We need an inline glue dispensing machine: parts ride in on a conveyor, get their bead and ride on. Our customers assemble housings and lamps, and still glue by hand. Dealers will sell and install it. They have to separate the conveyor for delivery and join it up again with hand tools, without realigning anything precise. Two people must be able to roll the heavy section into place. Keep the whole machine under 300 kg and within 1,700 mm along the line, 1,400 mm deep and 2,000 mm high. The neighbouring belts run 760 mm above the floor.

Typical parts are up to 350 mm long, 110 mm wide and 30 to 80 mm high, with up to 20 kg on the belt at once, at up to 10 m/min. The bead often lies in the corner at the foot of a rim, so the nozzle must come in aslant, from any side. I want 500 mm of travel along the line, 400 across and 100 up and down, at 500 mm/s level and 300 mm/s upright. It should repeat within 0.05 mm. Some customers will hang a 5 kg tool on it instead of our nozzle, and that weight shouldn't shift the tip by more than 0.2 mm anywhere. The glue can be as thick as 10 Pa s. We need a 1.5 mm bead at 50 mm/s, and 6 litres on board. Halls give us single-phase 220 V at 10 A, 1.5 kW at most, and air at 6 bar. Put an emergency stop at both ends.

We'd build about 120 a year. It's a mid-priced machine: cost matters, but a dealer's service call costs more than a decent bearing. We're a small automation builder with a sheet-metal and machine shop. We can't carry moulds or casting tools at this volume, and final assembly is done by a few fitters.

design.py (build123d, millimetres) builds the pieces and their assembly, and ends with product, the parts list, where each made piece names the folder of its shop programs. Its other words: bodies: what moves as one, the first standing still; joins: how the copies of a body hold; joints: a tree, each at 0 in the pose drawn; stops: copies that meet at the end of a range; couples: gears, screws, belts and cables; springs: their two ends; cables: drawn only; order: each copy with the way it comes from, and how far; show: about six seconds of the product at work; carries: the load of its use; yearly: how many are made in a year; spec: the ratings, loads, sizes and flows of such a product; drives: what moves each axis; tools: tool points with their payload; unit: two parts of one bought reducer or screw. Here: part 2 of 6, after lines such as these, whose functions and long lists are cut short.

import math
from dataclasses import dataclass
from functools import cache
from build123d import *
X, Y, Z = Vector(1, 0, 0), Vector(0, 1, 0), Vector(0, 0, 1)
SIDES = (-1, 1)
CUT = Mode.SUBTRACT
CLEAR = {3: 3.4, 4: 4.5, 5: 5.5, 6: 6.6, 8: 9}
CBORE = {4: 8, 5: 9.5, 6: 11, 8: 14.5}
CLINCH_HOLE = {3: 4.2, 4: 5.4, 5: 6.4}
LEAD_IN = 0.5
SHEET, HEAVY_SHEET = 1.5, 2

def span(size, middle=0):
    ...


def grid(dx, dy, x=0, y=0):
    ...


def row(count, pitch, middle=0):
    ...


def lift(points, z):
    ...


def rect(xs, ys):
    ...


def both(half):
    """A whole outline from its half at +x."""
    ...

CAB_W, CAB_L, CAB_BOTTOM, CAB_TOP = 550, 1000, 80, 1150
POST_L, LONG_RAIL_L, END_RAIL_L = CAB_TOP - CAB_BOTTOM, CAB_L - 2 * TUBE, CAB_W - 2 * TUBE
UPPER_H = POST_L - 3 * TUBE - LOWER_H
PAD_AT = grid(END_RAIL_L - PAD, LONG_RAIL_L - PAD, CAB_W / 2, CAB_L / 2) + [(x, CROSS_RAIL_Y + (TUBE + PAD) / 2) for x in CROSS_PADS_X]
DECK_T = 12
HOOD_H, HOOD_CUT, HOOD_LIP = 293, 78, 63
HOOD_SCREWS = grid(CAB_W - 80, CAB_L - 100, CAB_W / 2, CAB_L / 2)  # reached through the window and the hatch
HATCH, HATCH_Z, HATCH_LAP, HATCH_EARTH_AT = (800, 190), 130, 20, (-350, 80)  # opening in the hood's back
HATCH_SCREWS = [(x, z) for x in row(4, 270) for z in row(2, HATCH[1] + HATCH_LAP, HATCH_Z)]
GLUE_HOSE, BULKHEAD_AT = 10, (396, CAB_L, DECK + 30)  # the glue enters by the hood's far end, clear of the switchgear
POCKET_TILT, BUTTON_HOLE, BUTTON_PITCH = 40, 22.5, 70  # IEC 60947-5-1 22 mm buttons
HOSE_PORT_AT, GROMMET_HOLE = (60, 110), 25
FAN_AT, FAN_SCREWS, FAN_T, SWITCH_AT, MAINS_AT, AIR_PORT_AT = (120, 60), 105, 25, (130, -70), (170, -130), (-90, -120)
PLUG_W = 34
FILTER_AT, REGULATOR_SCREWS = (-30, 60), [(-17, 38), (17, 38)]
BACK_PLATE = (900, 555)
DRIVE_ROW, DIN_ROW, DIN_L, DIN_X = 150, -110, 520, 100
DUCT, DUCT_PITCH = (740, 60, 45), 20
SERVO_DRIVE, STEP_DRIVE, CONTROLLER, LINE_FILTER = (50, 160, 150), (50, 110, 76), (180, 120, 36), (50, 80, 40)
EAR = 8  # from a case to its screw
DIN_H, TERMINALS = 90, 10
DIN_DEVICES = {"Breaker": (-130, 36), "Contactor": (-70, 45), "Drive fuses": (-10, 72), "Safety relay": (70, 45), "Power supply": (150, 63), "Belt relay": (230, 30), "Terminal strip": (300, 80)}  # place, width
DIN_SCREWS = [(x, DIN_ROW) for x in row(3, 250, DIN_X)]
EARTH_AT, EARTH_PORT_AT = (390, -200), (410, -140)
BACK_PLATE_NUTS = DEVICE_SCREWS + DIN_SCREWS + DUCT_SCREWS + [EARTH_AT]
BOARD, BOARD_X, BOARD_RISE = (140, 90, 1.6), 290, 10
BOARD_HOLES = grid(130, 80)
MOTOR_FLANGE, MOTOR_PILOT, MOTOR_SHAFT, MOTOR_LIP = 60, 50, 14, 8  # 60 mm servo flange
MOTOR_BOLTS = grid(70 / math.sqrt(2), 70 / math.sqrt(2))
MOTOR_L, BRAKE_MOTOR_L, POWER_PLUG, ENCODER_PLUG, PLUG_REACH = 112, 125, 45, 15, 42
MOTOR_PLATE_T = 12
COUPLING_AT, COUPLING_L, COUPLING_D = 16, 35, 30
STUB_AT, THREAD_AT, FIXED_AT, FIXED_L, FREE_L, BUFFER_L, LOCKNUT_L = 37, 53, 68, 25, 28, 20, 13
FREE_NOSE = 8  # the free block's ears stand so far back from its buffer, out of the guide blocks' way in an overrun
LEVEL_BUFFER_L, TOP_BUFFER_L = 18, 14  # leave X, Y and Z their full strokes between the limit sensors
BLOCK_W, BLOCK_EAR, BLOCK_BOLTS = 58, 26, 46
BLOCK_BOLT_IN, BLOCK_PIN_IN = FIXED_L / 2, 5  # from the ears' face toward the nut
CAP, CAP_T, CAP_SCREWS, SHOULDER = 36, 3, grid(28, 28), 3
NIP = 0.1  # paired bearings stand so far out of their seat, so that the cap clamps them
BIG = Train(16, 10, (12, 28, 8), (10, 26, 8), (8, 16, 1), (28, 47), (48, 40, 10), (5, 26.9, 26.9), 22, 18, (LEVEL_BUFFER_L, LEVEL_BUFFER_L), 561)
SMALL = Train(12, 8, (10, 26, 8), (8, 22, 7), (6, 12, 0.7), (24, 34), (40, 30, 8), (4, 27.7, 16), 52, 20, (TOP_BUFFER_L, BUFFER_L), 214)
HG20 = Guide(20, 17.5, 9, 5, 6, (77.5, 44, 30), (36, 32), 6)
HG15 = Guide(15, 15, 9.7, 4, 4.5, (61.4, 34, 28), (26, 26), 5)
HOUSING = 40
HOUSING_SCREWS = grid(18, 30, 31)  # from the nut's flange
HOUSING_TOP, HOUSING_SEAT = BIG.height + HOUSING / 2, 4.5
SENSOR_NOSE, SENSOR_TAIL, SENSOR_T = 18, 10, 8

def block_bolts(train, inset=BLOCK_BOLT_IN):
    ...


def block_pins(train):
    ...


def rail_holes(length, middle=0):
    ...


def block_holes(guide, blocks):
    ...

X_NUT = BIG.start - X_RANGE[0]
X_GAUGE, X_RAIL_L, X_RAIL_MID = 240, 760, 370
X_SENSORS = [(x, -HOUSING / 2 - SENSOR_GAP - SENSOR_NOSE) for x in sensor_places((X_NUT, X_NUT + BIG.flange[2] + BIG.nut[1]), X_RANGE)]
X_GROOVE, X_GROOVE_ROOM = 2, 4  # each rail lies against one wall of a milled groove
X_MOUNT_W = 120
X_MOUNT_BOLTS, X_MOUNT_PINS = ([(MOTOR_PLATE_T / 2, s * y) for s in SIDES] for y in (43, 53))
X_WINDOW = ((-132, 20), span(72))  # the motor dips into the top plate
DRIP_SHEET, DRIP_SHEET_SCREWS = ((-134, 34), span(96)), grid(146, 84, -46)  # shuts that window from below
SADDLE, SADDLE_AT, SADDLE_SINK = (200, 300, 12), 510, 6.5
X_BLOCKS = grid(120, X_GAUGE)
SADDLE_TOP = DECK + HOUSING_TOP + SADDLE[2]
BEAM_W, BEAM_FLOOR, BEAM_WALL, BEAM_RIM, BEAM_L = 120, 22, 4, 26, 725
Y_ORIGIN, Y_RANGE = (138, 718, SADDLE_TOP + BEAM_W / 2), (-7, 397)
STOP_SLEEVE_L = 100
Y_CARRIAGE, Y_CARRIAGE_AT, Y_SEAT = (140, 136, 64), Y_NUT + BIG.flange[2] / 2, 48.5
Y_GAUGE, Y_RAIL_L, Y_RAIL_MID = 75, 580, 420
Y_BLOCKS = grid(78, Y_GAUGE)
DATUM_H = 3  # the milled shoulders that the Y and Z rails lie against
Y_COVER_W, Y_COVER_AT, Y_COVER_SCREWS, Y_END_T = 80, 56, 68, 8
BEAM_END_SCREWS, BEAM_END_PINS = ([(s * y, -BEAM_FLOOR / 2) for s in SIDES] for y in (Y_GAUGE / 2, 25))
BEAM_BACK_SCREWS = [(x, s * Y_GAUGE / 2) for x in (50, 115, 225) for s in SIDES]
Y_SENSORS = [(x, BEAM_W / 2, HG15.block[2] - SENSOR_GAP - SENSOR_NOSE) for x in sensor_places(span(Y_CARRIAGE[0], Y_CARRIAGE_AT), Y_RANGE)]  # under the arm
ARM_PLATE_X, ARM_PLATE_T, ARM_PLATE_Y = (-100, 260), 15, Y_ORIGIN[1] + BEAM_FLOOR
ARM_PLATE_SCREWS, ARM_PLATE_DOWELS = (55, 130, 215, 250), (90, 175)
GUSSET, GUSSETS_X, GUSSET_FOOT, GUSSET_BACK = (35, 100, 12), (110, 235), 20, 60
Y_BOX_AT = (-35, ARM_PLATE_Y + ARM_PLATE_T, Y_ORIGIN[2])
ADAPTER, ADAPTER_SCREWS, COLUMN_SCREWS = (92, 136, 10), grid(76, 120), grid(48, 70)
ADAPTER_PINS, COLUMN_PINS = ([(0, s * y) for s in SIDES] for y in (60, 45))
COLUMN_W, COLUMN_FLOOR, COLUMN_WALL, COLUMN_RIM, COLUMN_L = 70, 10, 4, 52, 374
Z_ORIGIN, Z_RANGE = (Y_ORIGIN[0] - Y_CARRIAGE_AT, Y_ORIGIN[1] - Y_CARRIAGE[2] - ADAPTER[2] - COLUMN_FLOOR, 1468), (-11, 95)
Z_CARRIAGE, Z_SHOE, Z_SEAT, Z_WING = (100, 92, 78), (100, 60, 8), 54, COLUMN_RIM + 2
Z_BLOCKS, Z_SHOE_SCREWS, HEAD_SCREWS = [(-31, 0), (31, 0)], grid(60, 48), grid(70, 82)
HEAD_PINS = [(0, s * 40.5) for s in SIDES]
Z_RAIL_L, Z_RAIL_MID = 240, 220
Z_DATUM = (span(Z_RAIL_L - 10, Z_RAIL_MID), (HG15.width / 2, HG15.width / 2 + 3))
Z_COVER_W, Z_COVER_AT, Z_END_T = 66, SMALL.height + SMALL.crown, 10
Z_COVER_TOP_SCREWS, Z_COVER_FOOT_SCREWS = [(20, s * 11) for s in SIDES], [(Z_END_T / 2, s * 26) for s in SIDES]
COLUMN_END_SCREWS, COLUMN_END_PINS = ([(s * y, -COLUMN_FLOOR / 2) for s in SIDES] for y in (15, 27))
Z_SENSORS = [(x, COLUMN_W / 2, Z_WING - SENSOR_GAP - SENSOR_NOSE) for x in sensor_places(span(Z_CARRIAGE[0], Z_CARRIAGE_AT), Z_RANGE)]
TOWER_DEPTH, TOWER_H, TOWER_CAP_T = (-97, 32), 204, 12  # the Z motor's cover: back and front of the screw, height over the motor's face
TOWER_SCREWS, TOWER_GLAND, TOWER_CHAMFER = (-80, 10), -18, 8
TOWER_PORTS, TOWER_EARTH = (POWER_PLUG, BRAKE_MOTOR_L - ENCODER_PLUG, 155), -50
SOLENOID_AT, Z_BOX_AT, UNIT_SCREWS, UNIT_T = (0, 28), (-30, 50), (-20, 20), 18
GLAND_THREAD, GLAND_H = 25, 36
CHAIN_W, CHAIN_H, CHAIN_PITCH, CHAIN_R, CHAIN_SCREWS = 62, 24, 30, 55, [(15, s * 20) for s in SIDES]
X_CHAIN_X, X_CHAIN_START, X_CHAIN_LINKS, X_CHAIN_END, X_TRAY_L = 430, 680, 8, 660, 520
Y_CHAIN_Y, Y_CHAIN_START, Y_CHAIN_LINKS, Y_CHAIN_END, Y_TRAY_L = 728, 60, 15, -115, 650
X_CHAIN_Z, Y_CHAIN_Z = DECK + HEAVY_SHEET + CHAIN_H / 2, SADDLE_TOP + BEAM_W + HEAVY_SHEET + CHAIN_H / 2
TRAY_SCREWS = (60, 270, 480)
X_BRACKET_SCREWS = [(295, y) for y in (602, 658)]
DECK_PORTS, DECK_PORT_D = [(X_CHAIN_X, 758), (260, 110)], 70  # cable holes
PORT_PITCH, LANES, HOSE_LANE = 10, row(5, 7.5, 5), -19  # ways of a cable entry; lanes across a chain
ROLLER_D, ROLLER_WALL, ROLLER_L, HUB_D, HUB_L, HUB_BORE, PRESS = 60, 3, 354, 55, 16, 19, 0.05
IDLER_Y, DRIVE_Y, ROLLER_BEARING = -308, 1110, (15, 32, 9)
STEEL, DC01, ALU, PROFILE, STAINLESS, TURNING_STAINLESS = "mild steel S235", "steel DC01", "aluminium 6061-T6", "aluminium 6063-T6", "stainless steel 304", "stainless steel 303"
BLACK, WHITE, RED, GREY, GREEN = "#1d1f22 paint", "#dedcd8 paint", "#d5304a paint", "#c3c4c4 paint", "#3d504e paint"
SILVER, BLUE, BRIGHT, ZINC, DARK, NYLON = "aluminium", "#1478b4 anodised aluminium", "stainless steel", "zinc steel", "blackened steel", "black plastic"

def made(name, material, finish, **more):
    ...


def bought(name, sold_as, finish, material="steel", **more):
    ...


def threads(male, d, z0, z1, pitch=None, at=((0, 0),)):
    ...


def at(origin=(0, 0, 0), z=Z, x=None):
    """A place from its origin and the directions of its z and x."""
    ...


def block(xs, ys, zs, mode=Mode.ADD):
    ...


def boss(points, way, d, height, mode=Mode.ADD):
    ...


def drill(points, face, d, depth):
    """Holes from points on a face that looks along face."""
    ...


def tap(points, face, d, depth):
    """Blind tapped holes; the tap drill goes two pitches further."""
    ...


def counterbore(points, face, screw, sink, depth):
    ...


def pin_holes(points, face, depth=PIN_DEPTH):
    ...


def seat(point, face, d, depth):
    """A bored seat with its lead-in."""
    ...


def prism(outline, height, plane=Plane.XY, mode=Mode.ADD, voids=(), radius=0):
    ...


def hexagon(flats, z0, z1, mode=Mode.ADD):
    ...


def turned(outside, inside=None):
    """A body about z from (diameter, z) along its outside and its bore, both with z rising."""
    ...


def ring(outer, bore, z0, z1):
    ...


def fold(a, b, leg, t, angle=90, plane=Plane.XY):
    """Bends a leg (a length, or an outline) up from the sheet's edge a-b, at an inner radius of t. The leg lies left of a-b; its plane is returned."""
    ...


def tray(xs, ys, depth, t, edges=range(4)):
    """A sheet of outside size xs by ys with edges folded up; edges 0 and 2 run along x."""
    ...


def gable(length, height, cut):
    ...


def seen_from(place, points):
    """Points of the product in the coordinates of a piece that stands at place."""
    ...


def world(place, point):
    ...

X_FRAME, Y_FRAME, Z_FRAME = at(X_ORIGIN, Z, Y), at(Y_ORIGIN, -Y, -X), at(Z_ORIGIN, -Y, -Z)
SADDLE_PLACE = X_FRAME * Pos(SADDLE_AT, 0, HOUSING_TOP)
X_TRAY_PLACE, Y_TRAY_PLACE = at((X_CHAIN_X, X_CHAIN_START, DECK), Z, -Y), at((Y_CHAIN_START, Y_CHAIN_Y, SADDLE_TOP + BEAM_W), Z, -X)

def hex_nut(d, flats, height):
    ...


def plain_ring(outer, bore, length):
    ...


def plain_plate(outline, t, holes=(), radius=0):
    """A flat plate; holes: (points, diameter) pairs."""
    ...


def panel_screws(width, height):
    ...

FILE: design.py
@made("Hood back", DC01, BLACK)
def make_hood_back():
    with BuildPart() as back:
        prism(gable(CAB_L, HOOD_H, HOOD_CUT), SHEET)
        prism(rect(span(HATCH[0]), span(HATCH[1], HATCH_Z)), SHEET, mode=CUT, radius=10)
        drill(lift(HATCH_SCREWS, SHEET), Z, CLINCH_HOLE[4], SHEET)
    return back.part


@made("Hood hatch", DC01, BLACK)
def make_hood_hatch():  # for greasing the X axis with the switchgear shut
    width, height = (size + 2 * HATCH_LAP for size in HATCH)
    return plain_plate(rect(span(width), span(height, HATCH_Z)), SHEET, [(HATCH_SCREWS, 5)], radius=6)


# ---------------------------------------------------------------- controls, plugs and air units
PUSH_BUTTON, STOP_BUTTON = "push button 22 mm, 24 V 3 A", "emergency stop button 22 mm, two NC contacts, 24 V 3 A"


def button_body(bezel):
    with BuildPart() as body:
        turned([(20, -42), (20, -14), (22, -14), (22, 0), (29, 0), (29, bezel - 2), (26, bezel)])
    return body.part


def button_cap():
    with BuildPart() as cap:
        turned([(21, 10), (21, 12), (18, 13)])
    return cap.part


@bought("Push button", PUSH_BUTTON, "chrome", grams=35, threads=threads(True, 22, 0, -14, 1))
def make_push_button():
    return button_body(10)


@bought("Green cap", PUSH_BUTTON, "#1c7a55 plastic", "PC", grams=3)
def make_green_cap():
    return button_cap()


@bought("Red cap", PUSH_BUTTON, "#c8202c plastic", "PC", grams=3)
def make_red_cap():
    return button_cap()


@bought("Stop button", STOP_BUTTON, "chrome", grams=45, threads=threads(True, 22, 0, -14, 1))
def make_stop_button():
    return button_body(12)


@bought("Mushroom", STOP_BUTTON, "#c8202c plastic", "PC", grams=12)
def make_mushroom():
    with BuildPart() as head:
        turned([(20, 12), (20, 19), (40, 20), (40, 28), (34, 32), (16, 34)])
    return head.part


@bought("Button nut", "ring nut M22 x 1", ZINC, grams=6, threads=threads(False, 22, 0, 4, 1))
def make_button_nut():
    return hex_nut(22, 27, 4)


@bought("Legend plate", "legend plate for 22 mm buttons", NYLON, "ABS", grams=2)
def make_legend_plate():
    return plain_plate(rect(span(31), (-16, 34)), 1.5, [([(0, 0)], BUTTON_HOLE)], radius=3)


@bought("Round plug", "aviation connector GX16, keyed socket with plug, 250 V 5 A", "chrome", grams=30, threads=threads(True, 16, 0, -10, 1))
def make_round_plug():
    with BuildPart() as plug:
        turned([(13, -15), (13, -10), (16, -10), (16, 0), (21, 0), (21, 2), (16, 2), (16, 5), (19, 5), (19, 14), (15, 14), (15, 30), (11, 34), (11, 40)])
    return plug.part


@bought("Panel nut", "panel nut M16 x 1", ZINC, grams=4, threads=threads(False, 16, 0, 4, 1))
def make_panel_nut():
    return hex_nut(16, 20, 4)


@bought("Belt plug", "power connector WS20, two poles and leading earth, sockets in the panel half, with plug, 250 V 16 A", "chrome", grams=70, threads=threads(True, 20, 0, -10, 1))
def make_belt_plug():  # mates with no other plug of the machine
    with BuildPart() as plug:
        turned([(17, -15), (17, -10), (20, -10), (20, 0), (26, 0), (26, 2), (20, 2), (20, 5), (25, 5), (25, 16), (20, 16), (20, 30), (14, 34), (14, 40)])
    return plug.part


@bought("Panel nut M20", "panel nut M20 x 1", ZINC, grams=5, threads=threads(False, 20, 0, 4, 1))
def make_panel_nut_m20():
    return hex_nut(20, 24, 4)


@bought("Pendant socket", "RJ45 panel socket with cap for a 22 mm hole, 24 V 1 A", NYLON, "PA6", grams=25, threads=threads(True, 22, 0, -14, 1))
def make_pendant_socket():  # for the teach pendant or a computer
    return button_body(8)


@bought("Hose bulkhead", "push-in bulkhead union for 10 mm tube, M20 x 1, 10 bar", "chrome", "brass", grams=45, threads=threads(True, 20, 0, -16, 1))
def make_hose_bulkhead():
    with BuildPart() as union:
        turned([(17, -20), (17, -16), (20, -16), (20, 16), (17, 16), (17, 20)])
        hexagon(24, 0, 6)
        Hole(GLUE_HOSE / 2 + 0.05)
    return union.part


@bought("Hose clip", "self-adhesive clip for 10 mm tube", NYLON, "PA6", grams=2)
def make_hose_clip():
    with BuildPart() as clip:
        block(span(25), span(25), (0, 2))
        block(span(14), span(10), (2, 13))
        drill([(0, 5, 8)], Y, GLUE_HOSE + 0.1, 10)
        block(span(8), span(10), (8, 13), CUT)
    return clip.part


@bought("Mains gland", "cable gland M16 with strain relief", NYLON, "PA6", grams=10, threads=threads(True, 16, 0, -10, 1))
def make_mains_gland():
    with BuildPart() as gland:
        turned([(16, -10), (16, 0), (20, 0), (20, 18), (14, 23)])
        hexagon(22, 0, 5)
        Hole(4.6)
    return gland.part


@bought("Grommet", "rubber grommet for a 25 mm hole", "black rubber", "rubber", grams=3)
def make_grommet():
    with BuildPart() as grommet:
        turned([(28, -2), (28, 0), (GROMMET_HOLE, 0), (GROMMET_HOLE, SHEET), (28, SHEET), (26, SHEET + 2)], [(20, -2), (20, SHEET + 2)])
    return grommet.part


def port_way(lane, tier):
    return Vector((lane - 2) * PORT_PITCH, tier * PORT_PITCH / 2)


@bought("Port bushing", "rubber cable entry for a 70 mm hole in 12 mm plate, membrane with ten ways", "black rubber", "rubber", grams=19)
def make_port_bushing():
    d = DECK_PORT_D
    with BuildPart() as bushing:
        turned([(d, -2), (d + 2, 0), (d, 0), (d, DECK_T), (d + 8, DECK_T), (d + 8, DECK_T + 1.5)], [(0, -2), (0, 0), (d - 5, 0), (d - 5, DECK_T + 1.5)])
        drill([port_way(lane, tier) for lane in range(len(LANES)) for tier in SIDES], Z, 7, 2)
    return bushing.part


@bought("Mains plug", "mains plug GB 1002 with earth, 250 V 10 A, moulded on its cord", NYLON, "PVC", grams=45)
def make_mains_plug():
    with BuildPart() as plug:
        prism(rect(span(PLUG_W), span(PLUG_W)), 22, Plane.XY.offset(20), radius=8)
        boss([(0, 0, 0)], Z, 14, 20)
        with Locations((0, 0, 42)), PolarLocations(9, 3, 90):
            Box(6.4, 1.5, 18, align=(Align.CENTER, Align.CENTER, Align.MIN))
    return plug.part


@bought("Main switch", "rotary main switch, two poles, 250 V 16 A, 22 mm mounting", "#c8202c plastic", "PA6", grams=90, threads=threads(True, 22, 0, -14, 1))
def make_main_switch():
    with BuildPart() as switch:
        turned([(20, -45), (20, -14), (22, -14), (22, 0), (36, 0), (36, 14)])
        block(span(48), span(48), (0, 5))
        block(span(9), span(42), (14, 28))
    return switch.part


@bought("Fan", "fan 120 x 25, 24 V 4 W", NYLON, "PBT-GF30", grams=160)
def make_fan():
    with BuildPart() as fan:
        prism(rect(span(120), span(120)), FAN_T, radius=6)
        Hole(57)
        boss([(0, 0, 0)], Z, 42, FAN_T)
        with Locations((0, 0, 12)), PolarLocations(38, 7):
            Box(40, 24, 1.5, rotation=(40, 0, 0))
        drill(lift(grid(FAN_SCREWS, FAN_SCREWS), FAN_T), Z, CLEAR[4], FAN_T)
    return fan.part


@bought("Filter grille", "filter grille 120 with mat", NYLON, "ABS", grams=50)
def make_filter_grille():
    with BuildPart() as grille:
        prism(rect(span(124), span(124)), 8, radius=6)
        with GridLocations(0, 9, 1, 10):
            Box(92, 5, 20, mode=CUT)
        drill(lift(grid(FAN_SCREWS, FAN_SCREWS), 8), Z, CLEAR[4], 8)
    return grille.part


def regulator(bowl):
    with BuildPart() as unit:
        block(span(50), (-20, 46), (0, 2))
        block(span(40), span(40), (2, 50))
        boss([(0, 20, 30)], Y, 22, 40)
        boss([(0, 0, 50)], Z, 42, 20)
        if bowl:
            boss([(0, -20, 30)], -Y, 34, bowl)
            boss([(-20, 0, 30)], -X, 12, 25)  # nipple for the shop's air line
        drill(lift(REGULATOR_SCREWS, 2), Z, CLEAR[5], 2)
    return unit.part


@bought("Filter regulator", "air filter-regulator AFR2000 G1/4 with inlet nipple, push-in tee, gauge and bracket, 10 bar", SILVER, "aluminium", grams=330)
def make_filter_regulator():
    return regulator(75)


@bought("Tank regulator", "air regulator AR2000 G1/4 with push-in tee, gauge and bracket, 10 bar", SILVER, "aluminium", grams=240)
def make_tank_regulator():
    return regulator(0)


@bought("Dump valve", "3/2 hand valve with push-in fittings, 10 bar, which vents its outlet when shut", NYLON, "PBT-GF30", grams=30)
def make_dump_valve():  # shuts the tank's air off and empties the tank of it
    with BuildPart() as valve:
        block(span(50), span(18), (0, UNIT_T))
        boss([(0, -28, UNIT_T / 2)], Y, 13, 56)
        boss([(0, 0, UNIT_T)], Z, 16, 8)
        block(span(6), span(28), (UNIT_T + 8, UNIT_T + 20))
        drill([(x, 0, UNIT_T) for x in UNIT_SCREWS], Z, CLEAR[3], UNIT_T)
    return valve.part


# ---------------------------------------------------------------- switchgear
@made("Back plate", "galvanised steel DX51D", ZINC)
def make_back_plate():
    standoffs = [(BOARD_X + x, DRIVE_ROW + y) for x, y in BOARD_HOLES]
    holes = [(panel_screws(LONG_RAIL_L, UPPER_H), CLEAR[5]), (BACK_PLATE_NUTS, CLINCH_HOLE[4]), (standoffs, 4.2), ([EARTH_PORT_AT], GROMMET_HOLE)]
    return plain_plate(rect(span(BACK_PLATE[0]), span(BACK_PLATE[1])), HEAVY_SHEET, holes, radius=3)


def screwed_case(size, strips, fins=0):
    """A case with an ear at each end, plug strips on its face and cooling fins in its side."""
    width, height, depth = size
    with BuildPart() as case:
        block(span(width), span(height), (0, depth))
        block(span(min(width, 60)), span(height + 4 * EAR), (0, 3))
        for x in row(strips, width / strips):
            block(span(10, x), span(height * 0.7), (depth, depth + 10))
        for z in row(fins, 10, depth / 2):
            block((width / 2 - 6, width / 2), span(height), span(5, z), CUT)
        drill([(0, s * (height / 2 + EAR), 3) for s in SIDES], Z, CLEAR[4], 3)
    return case.part


@bought("Servo drive", "AC servo drive 220 V 400 W, 2.8 A, 8.4 A peak, with safe torque off and dynamic braking", "dark grey plastic", "PC-ABS V0", grams=1000)
def make_servo_drive():
    return screwed_case(SERVO_DRIVE, 2, 9)


@bought("Stepper driver", "stepper driver DM542, 24 V 4.2 A", NYLON, "aluminium", grams=280)
def make_stepper_driver():
    return screwed_case(STEP_DRIVE, 1, 5)


@bought("Motion controller", "four-axis dispensing motion controller 24 V 10 W", "dark grey paint", grams=650)
def make_motion_controller():
    return screwed_case(CONTROLLER, 4)


@bought("Line filter", "mains filter 250 V 10 A", ZINC, grams=250)
def make_line_filter():
    return screwed_case(LINE_FILTER, 1)


@bought("DIN rail", "top-hat rail EN 60715 35 x 7.5", ZINC, grams=170)
def make_din_rail():
    with BuildPart() as rail:
        prism(both([(13.5, 0), (13.5, 6.5), (17.5, 6.5), (17.5, 7.5), (12.5, 7.5), (12.5, 1)]), DIN_L, Plane.YZ.offset(-DIN_L / 2))
        drill([(x - DIN_X, 0, 1) for x, _ in DIN_SCREWS], Z, CLEAR[4], 1)
    return rail.part


def din_case(name, depth, poles):
    """A stepped case whose clip hooks behind the lips of a 35 mm rail."""
    width = DIN_DEVICES[name][1]
    side = both([(17.5, 7.5), (17.5, 6.5), (16, 6.5), (16, 4), (DIN_H / 2, 4), (DIN_H / 2, depth - 16), (22, depth - 16), (22, depth)])
    with BuildPart() as case:
        prism(side, width, Plane.YZ.offset(-width / 2))
        drill([(x, s * 35, depth - 16) for x in row(poles, width / poles) for s in SIDES], Z, 6.5, 5)
    return case.part


@bought("Breaker", "circuit breaker C10, two poles, 230 V 10 A, with rail clip", "white plastic", "PA6 V0", grams=220)
def make_breaker():
    return din_case("Breaker", 76, 2)


@bought("Contactor", "contactor 230 V 18 A, coil 24 V 3 W, with mirror contact and rail clip", "dark grey plastic", "PA6 V0", grams=480)
def make_contactor():
    return din_case("Contactor", 95, 4)


@bought("Drive fuses", "fuse holder, four ways, 250 V, three 6 A fuses and one 2 A, with rail clip", "white plastic", "PA6 V0", grams=180)
def make_drive_fuses():
    return din_case("Drive fuses", 68, 4)


@bought("Safety relay", "two-channel safety relay 24 V 2 W, with monitored reset and rail clip", "yellow plastic", "PA6 V0", grams=220)
def make_safety_relay():
    return din_case("Safety relay", 115, 4)


@bought("Power supply", "power supply 220 V to 24 V 10 A, with rail clip", SILVER, "aluminium", grams=1000)
def make_power_supply():
    return din_case("Power supply", 118, 5)


@bought("Belt relay", "relay 250 V 5 A, coil 24 V 1 W, in a socket with rail clip", "#d89a3a plastic", "PC V0", grams=90)
def make_belt_relay():
    return din_case("Belt relay", 72, 3)


@bought("Terminal strip", "double-deck terminal blocks, ten ways, 500 V 24 A, the 24 V ways fused 2 A, with rail clip", "grey plastic", "PA6 V0", grams=120)
def make_terminal_strip():
    return din_case("Terminal strip", 58, TERMINALS)


@bought("Wiring duct", "slotted wiring duct 60 x 45", "grey plastic", "PVC", grams=330)
def make_wiring_duct():
    length, width, height = DUCT
    with BuildPart() as duct:
        block(span(length), span(width), (0, height))
        block(span(length), span(width - 4), (2, height), CUT)
        with Locations((0, 0, height)), GridLocations(DUCT_PITCH, 0, length // DUCT_PITCH, 1):
            Box(9, width, 2 * height - 16, mode=CUT)
        drill([(x, 0, 2) for x in row(3, 340)], Z, CLEAR[4], 2)
    return duct.part


@bought("Earth lug", "ring terminal M4 for 2.5 mm2", "brass", "brass", grams=2)
def make_earth_lug():
    with BuildPart() as lug:
        ring(9, 4.3, 0, 1)
        block((-18, -4), span(4), (0, 1))
        block((-18, -8), span(5), (0, 6))
    return lug.part


@bought("Standoff", "STANDOFF M3x10", ZINC)
def make_standoff():
    return plain_ring(4.2, 3, BOARD_RISE)


@made("Interface board", "FR4", "green plastic")
def make_interface_board():
    return plain_plate(rect(span(BOARD[0]), span(BOARD[1])), BOARD[2], [(BOARD_HOLES, 3.2)])


# ================================================================ parts of the screw drives, built along z from the motor's side
def bearing_ring(size, outer):
    bore, outside, width = size
    race = bore + 0.32 * (outside - bore)
    return plain_ring(outside, race + 0.1, width) if outer else plain_ring(race, bore, width)


BEARINGS = {"7001": BIG.fixed, "7000": SMALL.fixed, "6000": BIG.free, "608": SMALL.free, "6002": ROLLER_BEARING}
for number, size in BEARINGS.items():
    for which in ("inner", "outer"):
        bought(f"Bearing {number} {which}", "sealed angular contact ball bearing {} AC {}x{}x{}, matched back to back".format(number, *size) if number[0] == "7" else f"BEARING {number}", BRIGHT)


@cache
def make_bearing(number, which):
    return bearing_ring(BEARINGS[number], which == "outer")


SERVO_400 = "AC servo motor 220 V 400 W, 1.27 N m, 3000 rpm, 17-bit encoder"
SERVO_200 = "AC servo motor 220 V 200 W, 0.64 N m, 3000 rpm, 17-bit encoder, 24 V brake"


def servo_case(length):
    with BuildPart() as case:
        prism(rect(span(MOTOR_FLANGE), span(MOTOR_FLANGE)), length, Plane.XY.offset(-length), radius=4)
        with Locations(*lift(grid(MOTOR_FLANGE, MOTOR_FLANGE), -length)):
            Box(22, 22, 2 * (length - MOTOR_LIP), mode=CUT)
        boss([(0, 0, 0)], Z, MOTOR_PILOT - 0.02, 3)
        for z in (-POWER_PLUG, ENCODER_PLUG - length):  # keyed plugs
            block(span(20), (MOTOR_FLANGE / 2, PLUG_REACH), span(16, z))
        drill(lift(MOTOR_BOLTS, 0), Z, CLEAR[5], MOTOR_LIP)
        drill([(0, 0, 3)], Z, MOTOR_SHAFT + 0.1, 83)
        drill([(0, 0, -16)], Z, 29, 52)
    return case.part


def servo_shaft():
    with BuildPart() as shaft:
        turned([(MOTOR_SHAFT, -79.9), (MOTOR_SHAFT, -66), (28, -66), (28, -18), (MOTOR_SHAFT, -18), (MOTOR_SHAFT, 29.5), (MOTOR_SHAFT - 1, 30)])
    return shaft.part


@bought("Servo motor", SERVO_400, "black paint", grams=1100)
def make_servo_motor():
    return servo_case(MOTOR_L)


@bought("Servo rotor", SERVO_400, BRIGHT, grams=290)
def make_servo_rotor():
    return servo_shaft()


@bought("Brake servo motor", SERVO_200, "black paint", grams=1100)
def make_brake_servo_motor():
    return servo_case(BRAKE_MOTOR_L)


@bought("Brake servo rotor", SERVO_200, BRIGHT, grams=250)
def make_brake_servo_rotor():
    return servo_shaft()


def coupling(motor, screw):
    """Two slit clamp hubs with a flexible middle."""
    with BuildPart() as hub:
        middle = COUPLING_L / 2
        turned([(COUPLING_D, 0), (COUPLING_D, 13), (26, 13), (26, 22), (COUPLING_D, 22), (COUPLING_D, COUPLING_L)], [(motor, 0), (motor, middle), (screw, middle), (screw, COUPLING_L)])
        for z in (5.5, COUPLING_L - 5.5):
            block((0, COUPLING_D), span(1), span(11, z), CUT)
            drill([(10.5, COUPLING_D / 2, z)], Y, 6, 10)
            boss([(10.5, -2, z)], Y, 3, 4)
    return hub.part


@bought("Coupling 16", "clamp coupling D30 L35, bores 14 and 10, 7 N m", SILVER, "aluminium", grams=50)
def make_coupling_16():
    return coupling(MOTOR_SHAFT, BIG.stub)


@bought("Coupling 12", "clamp coupling D30 L35, bores 14 and 8, 7 N m", SILVER, "aluminium", grams=52)
def make_coupling_12():
    return coupling(MOTOR_SHAFT, SMALL.stub)


@bought("Spindle coupling", "clamp coupling D30 L35, bores 8 and 10, 7 N m", "chrome", "aluminium", grams=56)
def make_spindle_coupling():
    return coupling(8, BIG.stub)


SCREW_16, SCREW_12 = "ball screw SFU1610 C7 with nut, ends machined", "ball screw SFU1210 C7 with nut, ends machined"


def ball_screw(train):
    journal, tail, end = train.fixed[0], train.free[0], train.far + FREE_L
    shoulder, neck, groove = FIXED_AT + 2 * train.fixed[2], end - train.free[2], end + train.clip[2] + 0.05
    with BuildPart() as screw:
        turned([(train.stub - 1, STUB_AT), (train.stub, STUB_AT + LEAD_IN), (train.stub, THREAD_AT), (journal, THREAD_AT), (journal, shoulder), (train.size, shoulder),
                (train.size, neck), (tail, neck), (tail, end), (train.clip[0], end), (train.clip[0], groove), (tail, groove), (tail, end + 3.5), (tail - 1, end + 4)])
    return screw.part


def ball_nut(train):
    (body, length), (flange, flats, t), bore = train.nut, train.flange, train.size + 0.1
    with BuildPart() as nut:
        turned([(flange, 0), (flange, t), (body - 0.04, t), (body - 0.04, t + length)], [(bore, 0), (bore, t + length)])
        block(span(flange), span(flats), (0, t + length), Mode.INTERSECT)
        drill(lift(grid(*train.bolts[1:]), t), Z, CLEAR[train.bolts[0]], t)
    return nut.part


@bought("Ball screw 16", SCREW_16, BRIGHT, threads=threads(True, 12, THREAD_AT, FIXED_AT + 1, 1))
def make_ball_screw_16():
    return ball_screw(BIG)


@bought("Ball nut 16", SCREW_16, BRIGHT)
def make_ball_nut_16():
    return ball_nut(BIG)


@bought("Ball screw 12", SCREW_12, BRIGHT, threads=threads(True, 10, THREAD_AT, FIXED_AT + 1, 1))
def make_ball_screw_12():
    return ball_screw(SMALL)


@bought("Ball nut 12", SCREW_12, BRIGHT)
def make_ball_nut_12():
    return ball_nut(SMALL)


def locknut(d):
    with BuildPart() as nut:
        hexagon(d + 7, 0, 8)
        boss([(0, 0, 0)], Z, d + 4.5, LOCKNUT_L)
        Hole(d / 2)
    return nut.part


@bought("Locknut 16", "bearing locknut M12 x 1", DARK, threads=threads(False, 12, 0, LOCKNUT_L, 1))
def make_locknut_16():
    return locknut(BIG.fixed[0])


@bought("Locknut 12", "bearing locknut M10 x 1", DARK, threads=threads(False, 10, 0, LOCKNUT_L, 1))
def make_locknut_12():
    return locknut(SMALL.fixed[0])


def e_clip(groove, outside, t):
    with BuildPart() as clip:
        ring(outside, groove, 0, t)
        block((0, outside), span(0.86 * groove), (0, t), CUT)
    return clip.part


@bought("Clip 16", "DIN6799 8", DARK)
def make_clip_16():
    return e_clip(*BIG.clip)


@bought("Clip 12", "DIN6799 6", DARK)
def make_clip_12():
    return e_clip(*SMALL.clip)


@bought("Buffer 16", f"polyurethane buffer ring 28 x 18 x {LEVEL_BUFFER_L}", "#d8b24a plastic", "TPU")
def make_buffer_16():
    return plain_ring(BIG.nut[0], BIG.size + 2, LEVEL_BUFFER_L)


@bought("Buffer 12", "polyurethane buffer ring 24 x 14 x 20", "#d8b24a plastic", "TPU")
def make_buffer_12():
    return plain_ring(SMALL.nut[0], SMALL.size + 2, BUFFER_L)


@bought("Top buffer", f"polyurethane buffer ring 24 x 14 x {TOP_BUFFER_L}", "#d8b24a plastic", "TPU")
def make_top_buffer():
    return plain_ring(SMALL.nut[0], SMALL.size + 2, TOP_BUFFER_L)


def pedestal(train, length, bolts_at, pins_at, nose=0):
    ear = BLOCK_EAR - train.height
    block(span(BLOCK_W), (-train.height, ear), (nose, length))
    block(span(CAP), (-train.height, train.crown), (0, length))
    drill([(s * BLOCK_BOLTS / 2, ear, bolts_at) for s in SIDES], Y, CLEAR[5], BLOCK_EAR)
    pin_holes([(s * BLOCK_BOLTS / 2, -train.height, pins_at) for s in SIDES], -Y)


def paired_seat(train):
    """The H7 seat for two bearings, with a shoulder behind and the cap's screws in front."""
    _, outside, width = train.fixed
    block(span(2 * BLOCK_W), span(2 * BLOCK_W), (0, NIP), CUT)
    seat((0, 0, NIP), -Z, outside, 2 * width - NIP)
    drill([(0, 0, 0)], -Z, outside - 2 * SHOULDER, FIXED_L)
    tap(lift(CAP_SCREWS, 0), -Z, 3, 8)


def fixed_block(train, cover_screws=()):
    with BuildPart() as housing:
        pedestal(train, FIXED_L, FIXED_L - BLOCK_BOLT_IN, FIXED_L - BLOCK_PIN_IN)
        paired_seat(train)
        if cover_screws:
            tap([(y, train.crown, x) for x, y in cover_screws], Y, 4, 8)
    return housing.part


def free_block(train):
    _, outside, width = train.free
    with BuildPart() as housing:
        pedestal(train, FREE_L, FREE_NOSE + BLOCK_BOLT_IN, FREE_NOSE + BLOCK_PIN_IN, FREE_NOSE)
        seat((0, 0, FREE_L), Z, outside, width + 1)  # room for the screw to grow
        drill([(0, 0, 0)], -Z, outside - 5, FREE_L)
        tap(lift(CAP_SCREWS, FREE_L), Z, 3, 8)
    return housing.part


def bearing_cap(train):
    return plain_plate(rect(span(CAP), span(CAP)), CAP_T, [([(0, 0)], train.fixed[1] - 5), (CAP_SCREWS, CLEAR[3])], radius=3)


@made("Fixed block 16", ALU, SILVER)
def make_fixed_block_16():
    return fixed_block(BIG)


@made("Fixed block 12", ALU, SILVER)
def make_fixed_block_12():
    return fixed_block(SMALL, Z_COVER_TOP_SCREWS)


@made("Free block 16", ALU, SILVER)
def make_free_block_16():
    return free_block(BIG)


@made("Free block 12", ALU, SILVER)
def make_free_block_12():
    return free_block(SMALL)


@made("Bearing cap 16", STEEL, DARK)
def make_bearing_cap_16():
    return bearing_cap(BIG)


@made("Bearing cap 12", STEEL, DARK)
def make_bearing_cap_12():
    return bearing_cap(SMALL)


@made("Nut housing", ALU, SILVER)
def make_nut_housing():
    bore, length = BIG.nut
    with BuildPart() as housing:
        block(span(HOUSING), span(HOUSING), (0, length))
        seat((0, 0, 0), -Z, bore, length)
        tap(lift(grid(*BIG.bolts[1:]), 0), -Z, 5, 12)
        tap([(y, HOUSING / 2, x) for x, y in HOUSING_SCREWS], Y, 5, 9)
    return housing.part


@made("Stop sleeve", ALU, SILVER)
def make_stop_sleeve():
    spigot, bore = BIG.fixed[1] - 2 * SHOULDER + PRESS, BIG.size + 2
    with BuildPart() as sleeve:
        turned([(spigot - 1, -8), (spigot, -7.5), (spigot, 0), (BIG.nut[0], 0), (BIG.nut[0], STOP_SLEEVE_L)], [(bore, -8), (bore, STOP_SLEEVE_L)])
    return sleeve.part


def guide_rail(guide, length):
    half, h = guide.width / 2, guide.rail_h
    holes = [(x, 0, h) for x in rail_holes(length)]
    with BuildPart() as rail:
        prism(both([(half, 0), (half, h - 10), (half - 2, h - 8), (half - 2, h - 6), (half, h - 4), (half, h)]), length, Plane.YZ.offset(-length / 2))
        drill(holes, Z, guide.bore, h)
        drill(holes, Z, CBORE[guide.screw], h - guide.seat)
    return rail.part


def guide_block(guide):
    (length, width, top), half, h = guide.block, guide.width / 2 + 0.04, guide.rail_h
    with BuildPart() as runner:
        block(span(length * 0.66), span(width), (4.5, top))
        block(span(length), span(width - 1), (4.5, top - 1))  # end caps with wipers
        prism(both([(half, 0), (half, h - 10), (half - 2, h - 8), (half - 2, h - 6), (half, h - 4), (half, h + 0.04)]), length, Plane.YZ.offset(-length / 2), CUT)
        drill(lift(grid(*guide.holes), top), Z, guide.screw, guide.thread)
    return runner.part


def block_threads(guide):
    return threads(False, guide.screw, guide.block[2], guide.block[2] - guide.thread, at=grid(*guide.holes))


GUIDE_20, GUIDE_15 = "linear guide HGR20 with preloaded blocks HGH20CA", "linear guide HGR15 with preloaded blocks HGH15CA"


@bought("X rail", GUIDE_20, BRIGHT)
def make_x_rail():
    return guide_rail(HG20, X_RAIL_L)


@bought("Y rail", GUIDE_15, BRIGHT)
def make_y_rail():
    return guide_rail(HG15, Y_RAIL_L)


@bought("Z rail", GUIDE_15, BRIGHT)
def make_z_rail():
    return guide_rail(HG15, Z_RAIL_L)


@bought("Guide block 20", GUIDE_20, BRIGHT, grams=300, threads=block_threads(HG20))
def make_guide_block_20():
    return guide_block(HG20)


@bought("Guide block 15", GUIDE_15, BRIGHT, grams=180, threads=block_threads(HG15))
def make_guide_block_15():
    return guide_block(HG15)


@bought("Axis sensor", "flat inductive sensor NPN, end sensing, 4 mm, 24 V 15 mA", "#e0a020 plastic", "PBT-GF30", grams=15)
def make_axis_sensor():
    return plain_plate(rect((-SENSOR_TAIL, SENSOR_NOSE), span(12)), SENSOR_T, [([(0, 0)], CLEAR[3])])


@bought("Flag sensor", "flat inductive sensor NPN, face sensing, 4 mm, 24 V 15 mA", "#e0a020 plastic", "PBT-GF30", grams=15)
def make_flag_sensor():
    return plain_plate(rect((-SENSOR_TAIL, SENSOR_NOSE), span(12)), SENSOR_T, [([(0, 0)], CLEAR[3])], radius=1)


@bought("Sensor box", "sensor distributor, six keyed M8 sockets, 24 V 2 A", NYLON, "PA6", grams=70)
def make_sensor_box():
    return plain_plate(rect(span(56), span(36)), UNIT_T, [([(x, 0) for x in UNIT_SCREWS], CLEAR[3])], radius=3)

# ================================================================ X axis
@made("Top plate", ALU, SILVER)
def make_top_plate():
    frame = Pos(0, 0, -CAB_TOP) * X_FRAME
    rails = [(x, s * X_GAUGE / 2) for x in rail_holes(X_RAIL_L, X_RAIL_MID) for s in SIDES]
    with BuildPart() as plate:
        block((0, CAB_W), (0, CAB_L), (0, DECK_T))
        prism(rect(*X_WINDOW), DECK_T, Plane(frame).offset(-DECK_T), CUT, radius=7)
        for y in row(2, X_GAUGE):
            groove = rect(span(X_RAIL_L + 16, X_RAIL_MID), (y - HG20.width / 2, y + HG20.width / 2 + X_GROOVE_ROOM))
            prism(groove, X_GROOVE, Plane(frame).offset(-X_GROOVE), CUT, radius=7)
        pin_holes([world(frame, p) for p in block_pins(BIG) + X_MOUNT_PINS], Z)
        drill([world(frame, p) for p in rails + block_bolts(BIG) + X_MOUNT_BOLTS], Z, 5, DECK_T)
        drill([world(frame, p) for p in X_SENSORS + DRIP_SHEET_SCREWS], Z, 3, DECK_T)
        drill([(X_CHAIN_X, X_CHAIN_START - x, DECK_T) for x in TRAY_SCREWS], Z, 4, DECK_T)
        drill([(X_CHAIN_X + y, X_CHAIN_START - x, DECK_T) for x, y in CHAIN_SCREWS], Z, 3, DECK_T)
        drill(lift(PAD_AT, DECK_T), Z, CLEAR[8], DECK_T)
        drill(lift(PAD_AT, DECK_T), Z, 15, 5)
        drill(lift(HOOD_SCREWS, DECK_T), Z, 5, DECK_T)
        drill(lift(DECK_PORTS, DECK_T), Z, DECK_PORT_D, DECK_T)
    return plate.part


@made("Drip sheet", "aluminium 5052-H32", SILVER)
def make_drip_sheet():
    return plain_plate(rect(*DRIP_SHEET), SHEET, [(DRIP_SHEET_SCREWS, CLEAR[3])], radius=2)


def motor_face():
    seat((0, 0, 0), -Z, MOTOR_PILOT, MOTOR_PLATE_T)
    drill(lift(MOTOR_BOLTS, 0), -Z, 5, MOTOR_PLATE_T)


@made("X motor mount", ALU, SILVER)
def make_x_motor_mount():
    ear = BLOCK_EAR - BIG.height
    with BuildPart() as mount:
        block(span(66), span(64), (0, MOTOR_PLATE_T))
        block(span(X_MOUNT_W), (-BIG.height, ear), (0, MOTOR_PLATE_T))
        fillet([e for e in mount.edges().filter_by(Axis.Z) if abs(e.center().X) < 40 and abs(e.center().Y) < 30], 4)
        motor_face()
        drill([(y, ear, x) for x, y in X_MOUNT_BOLTS], Y, CLEAR[5], BLOCK_EAR)
        pin_holes([(y, ear, x) for x, y in X_MOUNT_PINS], Y, BLOCK_EAR)
    return mount.part


@made("Saddle spacer", ALU, SILVER)
def make_saddle_spacer():
    holes = block_holes(HG20, [(x, 0) for x, y in X_BLOCKS if y > 0])
    return plain_plate(rect(span(SADDLE[0] - 20), span(HG20.block[1] + 2)), HOUSING_TOP + X_GROOVE - HG20.block[2], [(holes, CLEAR[5])])


SADDLE_NUT_SCREWS = [(X_NUT + BIG.flange[2] - SADDLE_AT + x, y) for x, y in HOUSING_SCREWS]
ARM_FOOT_SCREWS = [(x, ARM_PLATE_Y + ARM_PLATE_T / 2) for x in ARM_PLATE_SCREWS] + [(x, ARM_PLATE_Y + ARM_PLATE_T + GUSSET_FOOT) for x in GUSSETS_X]
ARM_DOWELS = [(x, ARM_PLATE_Y + ARM_PLATE_T / 2) for x in ARM_PLATE_DOWELS]
M6_SINK = 6.5


@made("Saddle", ALU, SILVER)
def make_saddle():
    length, width, t = SADDLE
    with BuildPart() as saddle:
        prism(rect(span(length), span(width)), t, radius=4)
        counterbore(lift(block_holes(HG20, X_BLOCKS), t), Z, 5, SADDLE_SINK, t)
        counterbore(lift(SADDLE_NUT_SCREWS, t), Z, 5, t - HOUSING_SEAT, t)
        counterbore(seen_from(SADDLE_PLACE, lift(ARM_FOOT_SCREWS, SADDLE_TOP - t)), -Z, 6, M6_SINK, t)
        drill(seen_from(SADDLE_PLACE, lift(ARM_DOWELS, SADDLE_TOP)), Z, 6, t)
        drill(seen_from(SADDLE_PLACE, lift(X_BRACKET_SCREWS, SADDLE_TOP)), Z, 5, t)
    return saddle.part


ARM_PLATE_PLACE = at((0, ARM_PLATE_Y + ARM_PLATE_T, SADDLE_TOP), -Y)


@made("Arm plate", ALU, SILVER)
def make_arm_plate():
    beam_screws = [(Y_ORIGIN[0] - x, BEAM_W / 2 + y, 0) for x, y in BEAM_BACK_SCREWS]
    with BuildPart() as plate:
        block(ARM_PLATE_X, (0, BEAM_W), (0, ARM_PLATE_T))
        drill(beam_screws, -Z, CLEAR[6], ARM_PLATE_T)
        counterbore([(x, GUSSET_BACK, ARM_PLATE_T) for x in GUSSETS_X], Z, 6, M6_SINK, ARM_PLATE_T)
        drill([(Y_BOX_AT[0] + x, BEAM_W / 2, 0) for x in UNIT_SCREWS], -Z, 3, ARM_PLATE_T)
        tap([(x, 0, ARM_PLATE_T / 2) for x in ARM_PLATE_SCREWS], -Y, 6, 17)
        drill([(x, 0, ARM_PLATE_T / 2) for x in ARM_PLATE_DOWELS], -Y, 6, 11)
        tap(seen_from(ARM_PLATE_PLACE, [world(Y_TRAY_PLACE, CHAIN_SCREWS[0])]), Y, 3, 7)
    return plate.part


@made("Gusset", ALU, SILVER)
def make_gusset():
    foot, height, t = GUSSET
    with BuildPart() as gusset:
        prism([(0, 0), (foot, 0), (foot, 25), (12, height), (0, height)], t)
        tap([(GUSSET_FOOT, 0, t / 2)], -Y, 6, 17)
        tap([(0, GUSSET_BACK, t / 2)], -X, 6, 14)
    return gusset.part


# ---------------------------------------------------------------- cable chains
def chain(links):
    """The run of a chain that never bends, along x from its open end link."""
    length = links * CHAIN_PITCH
    with BuildPart() as run:
        block((0, length), span(CHAIN_W), (0, CHAIN_H))
        block((0, length), span(CHAIN_W - 12), (3, CHAIN_H - 3), CUT)
        block((0, CHAIN_PITCH), span(CHAIN_W - 12), (3, CHAIN_H), CUT)
        joints = [i * CHAIN_PITCH for i in range(1, links)]
        with Locations(*((x, 0, CHAIN_H / 2) for x in joints)):
            Box(14, CHAIN_W - 12, CHAIN_H, mode=CUT)
        with Locations(*((x, 0, z) for x in joints for z in (0, CHAIN_H))):
            Box(2, CHAIN_W, 12, mode=CUT)
        drill(lift(CHAIN_SCREWS, 3), Z, CLEAR[3], 3)
    return run.part


@bought("X chain", "drag chain 18 x 50 R55, 23 links", NYLON, "PA6", grams=400)
def make_x_chain():
    return chain(X_CHAIN_LINKS)


@bought("Y chain", "drag chain 18 x 50 R55, 28 links", NYLON, "PA6", grams=480)
def make_y_chain():
    return chain(Y_CHAIN_LINKS)


@bought("Chain end", "end bracket for drag chain 18 x 50", NYLON, "PA6", grams=35)
def make_chain_end():
    return chain(2)


def chain_tray(length):
    with BuildPart() as channel:
        tray((0, length), span(CHAIN_W + 10), 14, HEAVY_SHEET, (0, 2))
        drill([(x, 0, HEAVY_SHEET) for x in TRAY_SCREWS], Z, CLEAR[4], HEAVY_SHEET)
        drill(lift(CHAIN_SCREWS, HEAVY_SHEET), Z, CLEAR[3], HEAVY_SHEET)
    return channel.part


@made("X chain tray", DC01, BLACK)
def make_x_chain_tray():
    return chain_tray(X_TRAY_L)


@made("Y chain tray", DC01, BLACK)
def make_y_chain_tray():
    return chain_tray(Y_TRAY_L)


X_END_PLACE = at((X_CHAIN_X, X_CHAIN_END, X_CHAIN_Z + 2 * CHAIN_R - CHAIN_H / 2), Z, -Y)
Y_END_PLACE = at((Y_CHAIN_END, Y_CHAIN_Y, Y_CHAIN_Z + 2 * CHAIN_R - CHAIN_H / 2), Z, -X)
X_BRACKET_PLACE = Pos(X_BRACKET_SCREWS[0][0], X_CHAIN_END - CHAIN_PITCH, SADDLE_TOP)
Y_BRACKET_PLACE = at((Z_ORIGIN[0], Z_ORIGIN[1] + COLUMN_FLOOR, Y_END_PLACE.position.Z), Y, -X)
Y_BRACKET_SCREWS = [(s * 20, -35) for s in SIDES]


@made("X chain bracket", DC01, BLACK)
def make_x_chain_bracket():
    t, width = HEAVY_SHEET, 76
    web = X_END_PLACE.position.Z - SADDLE_TOP - 4 * t
    with BuildPart() as bracket:
        block((-12, 30), span(width), (0, t))
        plane = fold((30, width / 2), (30, -width / 2), web, t)
        fold((0, web), (width, web), 132, t, -90, plane)
        drill(seen_from(X_BRACKET_PLACE, lift(X_BRACKET_SCREWS, SADDLE_TOP)), -Z, CLEAR[5], t)
        drill(seen_from(X_BRACKET_PLACE, [world(X_END_PLACE, p) for p in CHAIN_SCREWS]), Z, CLINCH_HOLE[3], t)
    return bracket.part


@made("Y chain bracket", DC01, BLACK)
def make_y_chain_bracket():
    t = HEAVY_SHEET
    with BuildPart() as bracket:
        prism([(-30, -2 * t), (-30, -88), (98, -88), (98, -35), (70, -2 * t)], t)
        fold((-30, -2 * t), (70, -2 * t), [(0, 0), (100, 0), (100, 114), (58, 114), (58, 40), (0, 14)], t)
        drill(lift(Y_BRACKET_SCREWS, t), Z, CLEAR[5], t)
        drill(seen_from(Y_BRACKET_PLACE, [world(Y_END_PLACE, p) for p in CHAIN_SCREWS]), Y, CLINCH_HOLE[3], t)
    return bracket.part


# ================================================================ Y axis
def beam_section(stock=0):
    """stock: what the extrusion leaves for milling on the floor and the two shoulders."""
    wall, datum = BEAM_W / 2 - BEAM_WALL, (Y_GAUGE + HG15.width) / 2 - stock
    return both([(BEAM_W / 2, -BEAM_FLOOR), (BEAM_W / 2, BEAM_RIM), (wall, BEAM_RIM), (wall, DATUM_H), (datum, DATUM_H), (datum, stock)])


BEAM_VOIDS = [rect(across, (BEAM_WALL - BEAM_FLOOR, -BEAM_WALL)) for across in ((-55, -44), (-17, 17), (44, 55))]


@made("Y beam", PROFILE, SILVER)
def make_y_beam():
    start, end = MOTOR_PLATE_T, MOTOR_PLATE_T + BEAM_L
    with BuildPart() as beam:
        prism(beam_section(), BEAM_L, Plane.YZ.offset(start), voids=BEAM_VOIDS)
        tap([(x, s * Y_GAUGE / 2, 0) for x in rail_holes(Y_RAIL_L, Y_RAIL_MID) for s in SIDES], Z, 4, 9)
        tap(lift(block_bolts(BIG), 0), Z, 5, 12)
        tap(lift(BEAM_BACK_SCREWS, -BEAM_FLOOR), -Z, 6, 13)
        tap([(start, y, z) for y, z in BEAM_END_SCREWS], -X, 6, 16)
        tap([(end, y, z) for y, z in BEAM_END_SCREWS], X, 6, 16)
        pin_holes(block_pins(BIG), Z)
        pin_holes([(start, y, z) for y, z in BEAM_END_PINS], -X)
        drill(Y_SENSORS, Y, 3, BEAM_WALL)
        drill(seen_from(Y_FRAME, [world(Y_TRAY_PLACE, (x, 0)) for x in TRAY_SCREWS]), -Y, 4, 5)
        drill(seen_from(Y_FRAME, [world(Y_TRAY_PLACE, CHAIN_SCREWS[1])]), -Y, 3, BEAM_WALL)
    return beam.part


def beam_end(t):
    """A plate across the Y beam, about the screw's axis; its top carries the cover strip."""
    top = Y_COVER_AT - BIG.height
    prism(rect(span(BEAM_W), (-BEAM_FLOOR - BIG.height, top)), t, radius=2)
    drill([(y, z - BIG.height, t) for y, z in BEAM_END_SCREWS], Z, CLEAR[6], t)
    tap([(s * Y_COVER_SCREWS / 2, top, t / 2) for s in SIDES], Y, 3, 7)


@made("Y motor plate", ALU, SILVER)
def make_y_motor_plate():
    with BuildPart() as plate:
        beam_end(MOTOR_PLATE_T)
        motor_face()
        pin_holes([(y, z - BIG.height, 0) for y, z in BEAM_END_PINS], -Z, MOTOR_PLATE_T)
    return plate.part


@made("Y end plate", ALU, SILVER)
def make_y_end_plate():
    with BuildPart() as plate:
        beam_end(Y_END_T)
    return plate.part


Y_COVER_HOLES = [(x, s * Y_COVER_SCREWS / 2) for x in (MOTOR_PLATE_T / 2, MOTOR_PLATE_T + BEAM_L + Y_END_T / 2) for s in SIDES]


@made("Y cover", "aluminium 5052-H32", SILVER)
def make_y_cover():
    return plain_plate(rect((0, MOTOR_PLATE_T + BEAM_L + Y_END_T), span(Y_COVER_W)), HEAVY_SHEET, [(Y_COVER_HOLES, CLEAR[3])], radius=1)


Y_NUT_SCREWS = [(BIG.flange[2] / 2 + x, y) for x, y in HOUSING_SCREWS]


@made("Y carriage", ALU, SILVER)
def make_y_carriage():
    (length, width, top), bottom = Y_CARRIAGE, HG15.block[2]
    with BuildPart() as carriage:
        block(span(length), span(width), (bottom, top))
        block(span(length), span(Y_COVER_W + 6), (Y_COVER_AT - 2, top), CUT)
        block(span(length), span(HOUSING + 1), (bottom, HOUSING_TOP), CUT)
        prism(rect(span(20), span(62)), HOUSING_TOP + 1 - bottom, Plane.XY.offset(bottom), CUT, radius=7)  # for the nut's flange
        counterbore(lift(block_holes(HG15, Y_BLOCKS), top), Z, 4, top - Y_SEAT, top - bottom)
        counterbore(lift(Y_NUT_SCREWS, top), Z, 5, top - HOUSING_TOP - HOUSING_SEAT, top - bottom)
        tap(lift(ADAPTER_SCREWS, top), Z, 6, 15)
        pin_holes(lift(ADAPTER_PINS, top), Z)
    return carriage.part


# ================================================================ Z axis
@made("Z adapter", ALU, SILVER)
def make_z_adapter():
    length, width, t = ADAPTER
    with BuildPart() as plate:
        block(span(length), span(width), (0, t))
        counterbore(lift(ADAPTER_SCREWS, t), Z, 6, M6_SINK, t)
        drill(lift(COLUMN_SCREWS, t), Z, 5, t)
        pin_holes(lift(ADAPTER_PINS + COLUMN_PINS, t), Z, t)
    return plate.part


COLUMN_SECTION = both([(COLUMN_W / 2, -COLUMN_FLOOR), (COLUMN_W / 2, COLUMN_RIM), (COLUMN_W / 2 - COLUMN_WALL, COLUMN_RIM), (COLUMN_W / 2 - COLUMN_WALL, 0)])
COLUMN_HOLES, COLUMN_PIN_HOLES = ([(Z_ORIGIN[2] - Y_ORIGIN[2] + y, x) for x, y in holes] for holes in (COLUMN_SCREWS, COLUMN_PINS))


@made("Z column", PROFILE, SILVER)
def make_z_column():
    start, end = MOTOR_PLATE_T, MOTOR_PLATE_T + COLUMN_L
    with BuildPart() as column:
        prism(COLUMN_SECTION, COLUMN_L, Plane.YZ.offset(start))
        block(*Z_DATUM, (0, DATUM_H))
        pin_holes(block_pins(SMALL), Z)
        pin_holes(lift(COLUMN_PIN_HOLES, -COLUMN_FLOOR), -Z)
        pin_holes([(start, y, z) for y, z in COLUMN_END_PINS], -X)
        drill([(x, 0, 0) for x in rail_holes(Z_RAIL_L, Z_RAIL_MID)], Z, 4, COLUMN_FLOOR)
        drill(lift(block_bolts(SMALL), 0), Z, 5, COLUMN_FLOOR)
        drill(lift(COLUMN_HOLES, 0), Z, CLEAR[5], COLUMN_FLOOR)
        drill(seen_from(Z_FRAME, [world(Y_BRACKET_PLACE, p) for p in Y_BRACKET_SCREWS]), -Z, 5, COLUMN_FLOOR)
        tap([(start, y, z) for y, z in COLUMN_END_SCREWS], -X, 5, 15)
        tap([(end, y, z) for y, z in COLUMN_END_SCREWS], X, 5, 15)
        drill(Z_SENSORS, Y, 3, COLUMN_WALL)
    return column.part


def tower_plate(t):
    """A plate that closes the Z motor's cover, about the screw's axis."""
    prism(rect(span(COLUMN_W), TOWER_DEPTH), t, radius=2)
    for s in SIDES:
        tap([(s * COLUMN_W / 2, y, t / 2) for y in TOWER_SCREWS], X * s, 3, 8)


@made("Z motor plate", ALU, SILVER)
def make_z_motor_plate():
    with BuildPart() as plate:
        tower_plate(MOTOR_PLATE_T)
        motor_face()
        drill([(y, z - SMALL.height, 0) for y, z in COLUMN_END_SCREWS], -Z, CLEAR[5], MOTOR_PLATE_T)
        pin_holes([(y, z - SMALL.height, MOTOR_PLATE_T) for y, z in COLUMN_END_PINS], Z)
        drill([(0, TOWER_EARTH, 0)], -Z, 4, MOTOR_PLATE_T)
    return plate.part


@made("Z cap", ALU, SILVER)
def make_z_cap():
    front = TOWER_DEPTH[1]
    with BuildPart() as cap:
        tower_plate(TOWER_CAP_T)
        prism([(front - TOWER_CHAMFER, 0), (front, 0), (front, TOWER_CHAMFER)], COLUMN_W, Plane.YZ.offset(-COLUMN_W / 2), CUT)
        drill([(0, TOWER_GLAND, 0)], -Z, GLAND_THREAD, TOWER_CAP_T)
    return cap.part


TOWER_LEVELS = (-MOTOR_PLATE_T / 2, TOWER_H - TOWER_CAP_T / 2)


def tower_half(side, unit_at, ports=()):
    """Two faces of the Z motor's cover: a flank on z = 0 with y up, and the end face folded from it. side 1 takes the front, -1 the back."""
    low, high = -MOTOR_PLATE_T, TOWER_H - 1
    start, end = sorted(side * y for y in TOWER_DEPTH)
    front, brow = -side * TOWER_DEPTH[1], high - TOWER_CHAMFER
    with BuildPart() as half:
        block((-end + SHEET, -start), (low, high), (0, SHEET))
        prism([(front, brow), (front, high), (front + side * TOWER_CHAMFER, high)], SHEET, mode=CUT)
        fold((-end + SHEET, low), (-end + SHEET, brow if side > 0 else high), COLUMN_W - SHEET, SHEET)
        drill([(-side * y, z, SHEET) for y in TOWER_SCREWS for z in TOWER_LEVELS], Z, CLEAR[3], SHEET)
        drill([(-side * (unit_at[0] + y), unit_at[1], SHEET) for y in UNIT_SCREWS], Z, CLINCH_HOLE[3], SHEET)
        if ports:
            drill([(-end, z, SHEET + COLUMN_W / 2) for z in ports], X, GROMMET_HOLE, SHEET)
    return half.part


@made("Z motor cover", STAINLESS, BRIGHT)
def make_z_motor_cover():
    return tower_half(1, SOLENOID_AT)


@made("Z motor back", STAINLESS, BRIGHT)
def make_z_motor_back():
    return tower_half(-1, Z_BOX_AT, TOWER_PORTS)


@made("Z end plate", ALU, SILVER)
def make_z_end_plate():
    top = Z_COVER_AT - SMALL.height
    with BuildPart() as plate:
        prism(rect(span(COLUMN_W), (-COLUMN_FLOOR - SMALL.height, top)), Z_END_T, radius=2)
        drill([(y, z - SMALL.height, 0) for y, z in COLUMN_END_SCREWS], -Z, CLEAR[5], Z_END_T)
        tap([(y, top, x) for x, y in Z_COVER_FOOT_SCREWS], Y, 4, 8)
    return plate.part


Z_COVER_HOLES = [(FIXED_AT + x, y) for x, y in Z_COVER_TOP_SCREWS] + [(MOTOR_PLATE_T + COLUMN_L + x, y) for x, y in Z_COVER_FOOT_SCREWS]


@made("Z cover", "aluminium 5052-H32", SILVER)
def make_z_cover():
    return plain_plate(rect((MOTOR_PLATE_T + 0.5, MOTOR_PLATE_T + COLUMN_L + Z_END_T), span(Z_COVER_W)), SHEET, [(Z_COVER_HOLES, CLEAR[4])], radius=1)


@made("Z shoe", ALU, SILVER)
def make_z_shoe():
    length, width, t = Z_SHOE
    with BuildPart() as shoe:
        block(span(length), span(width), (0, t))
        counterbore(lift(block_holes(HG15, Z_BLOCKS), t), Z, 4, 4.5, t)
        drill(lift(Z_SHOE_SCREWS, t), Z, 5, t)
    return shoe.part


@made("Z carriage", ALU, SILVER)
def make_z_carriage():
    (length, width, top), bottom = Z_CARRIAGE, HG15.block[2] + Z_SHOE[2]
    with BuildPart() as carriage:
        block(span(length), span(Z_SHOE[1]), (bottom, top))
        block(span(length), span(width), (Z_WING, top))
        block(span(length), span(Z_COVER_W + 4), (Z_COVER_AT - 2, top), CUT)
        seat((-length / 2, 0, SMALL.height), -X, SMALL.nut[0], SMALL.nut[1] + 1)
        drill([(-length / 2, 0, SMALL.height)], -X, SMALL.size + 3, length)
        tap([(-length / 2, y, SMALL.height + z) for y, z in grid(*SMALL.bolts[1:])], -X, 4, 10)
        counterbore(lift(Z_SHOE_SCREWS, top), Z, 5, top - Z_SEAT, top - bottom)
        tap(lift(HEAD_SCREWS, top), Z, 4, 12)
        pin_holes(lift(HEAD_PINS, top), Z)
    return carriage.part
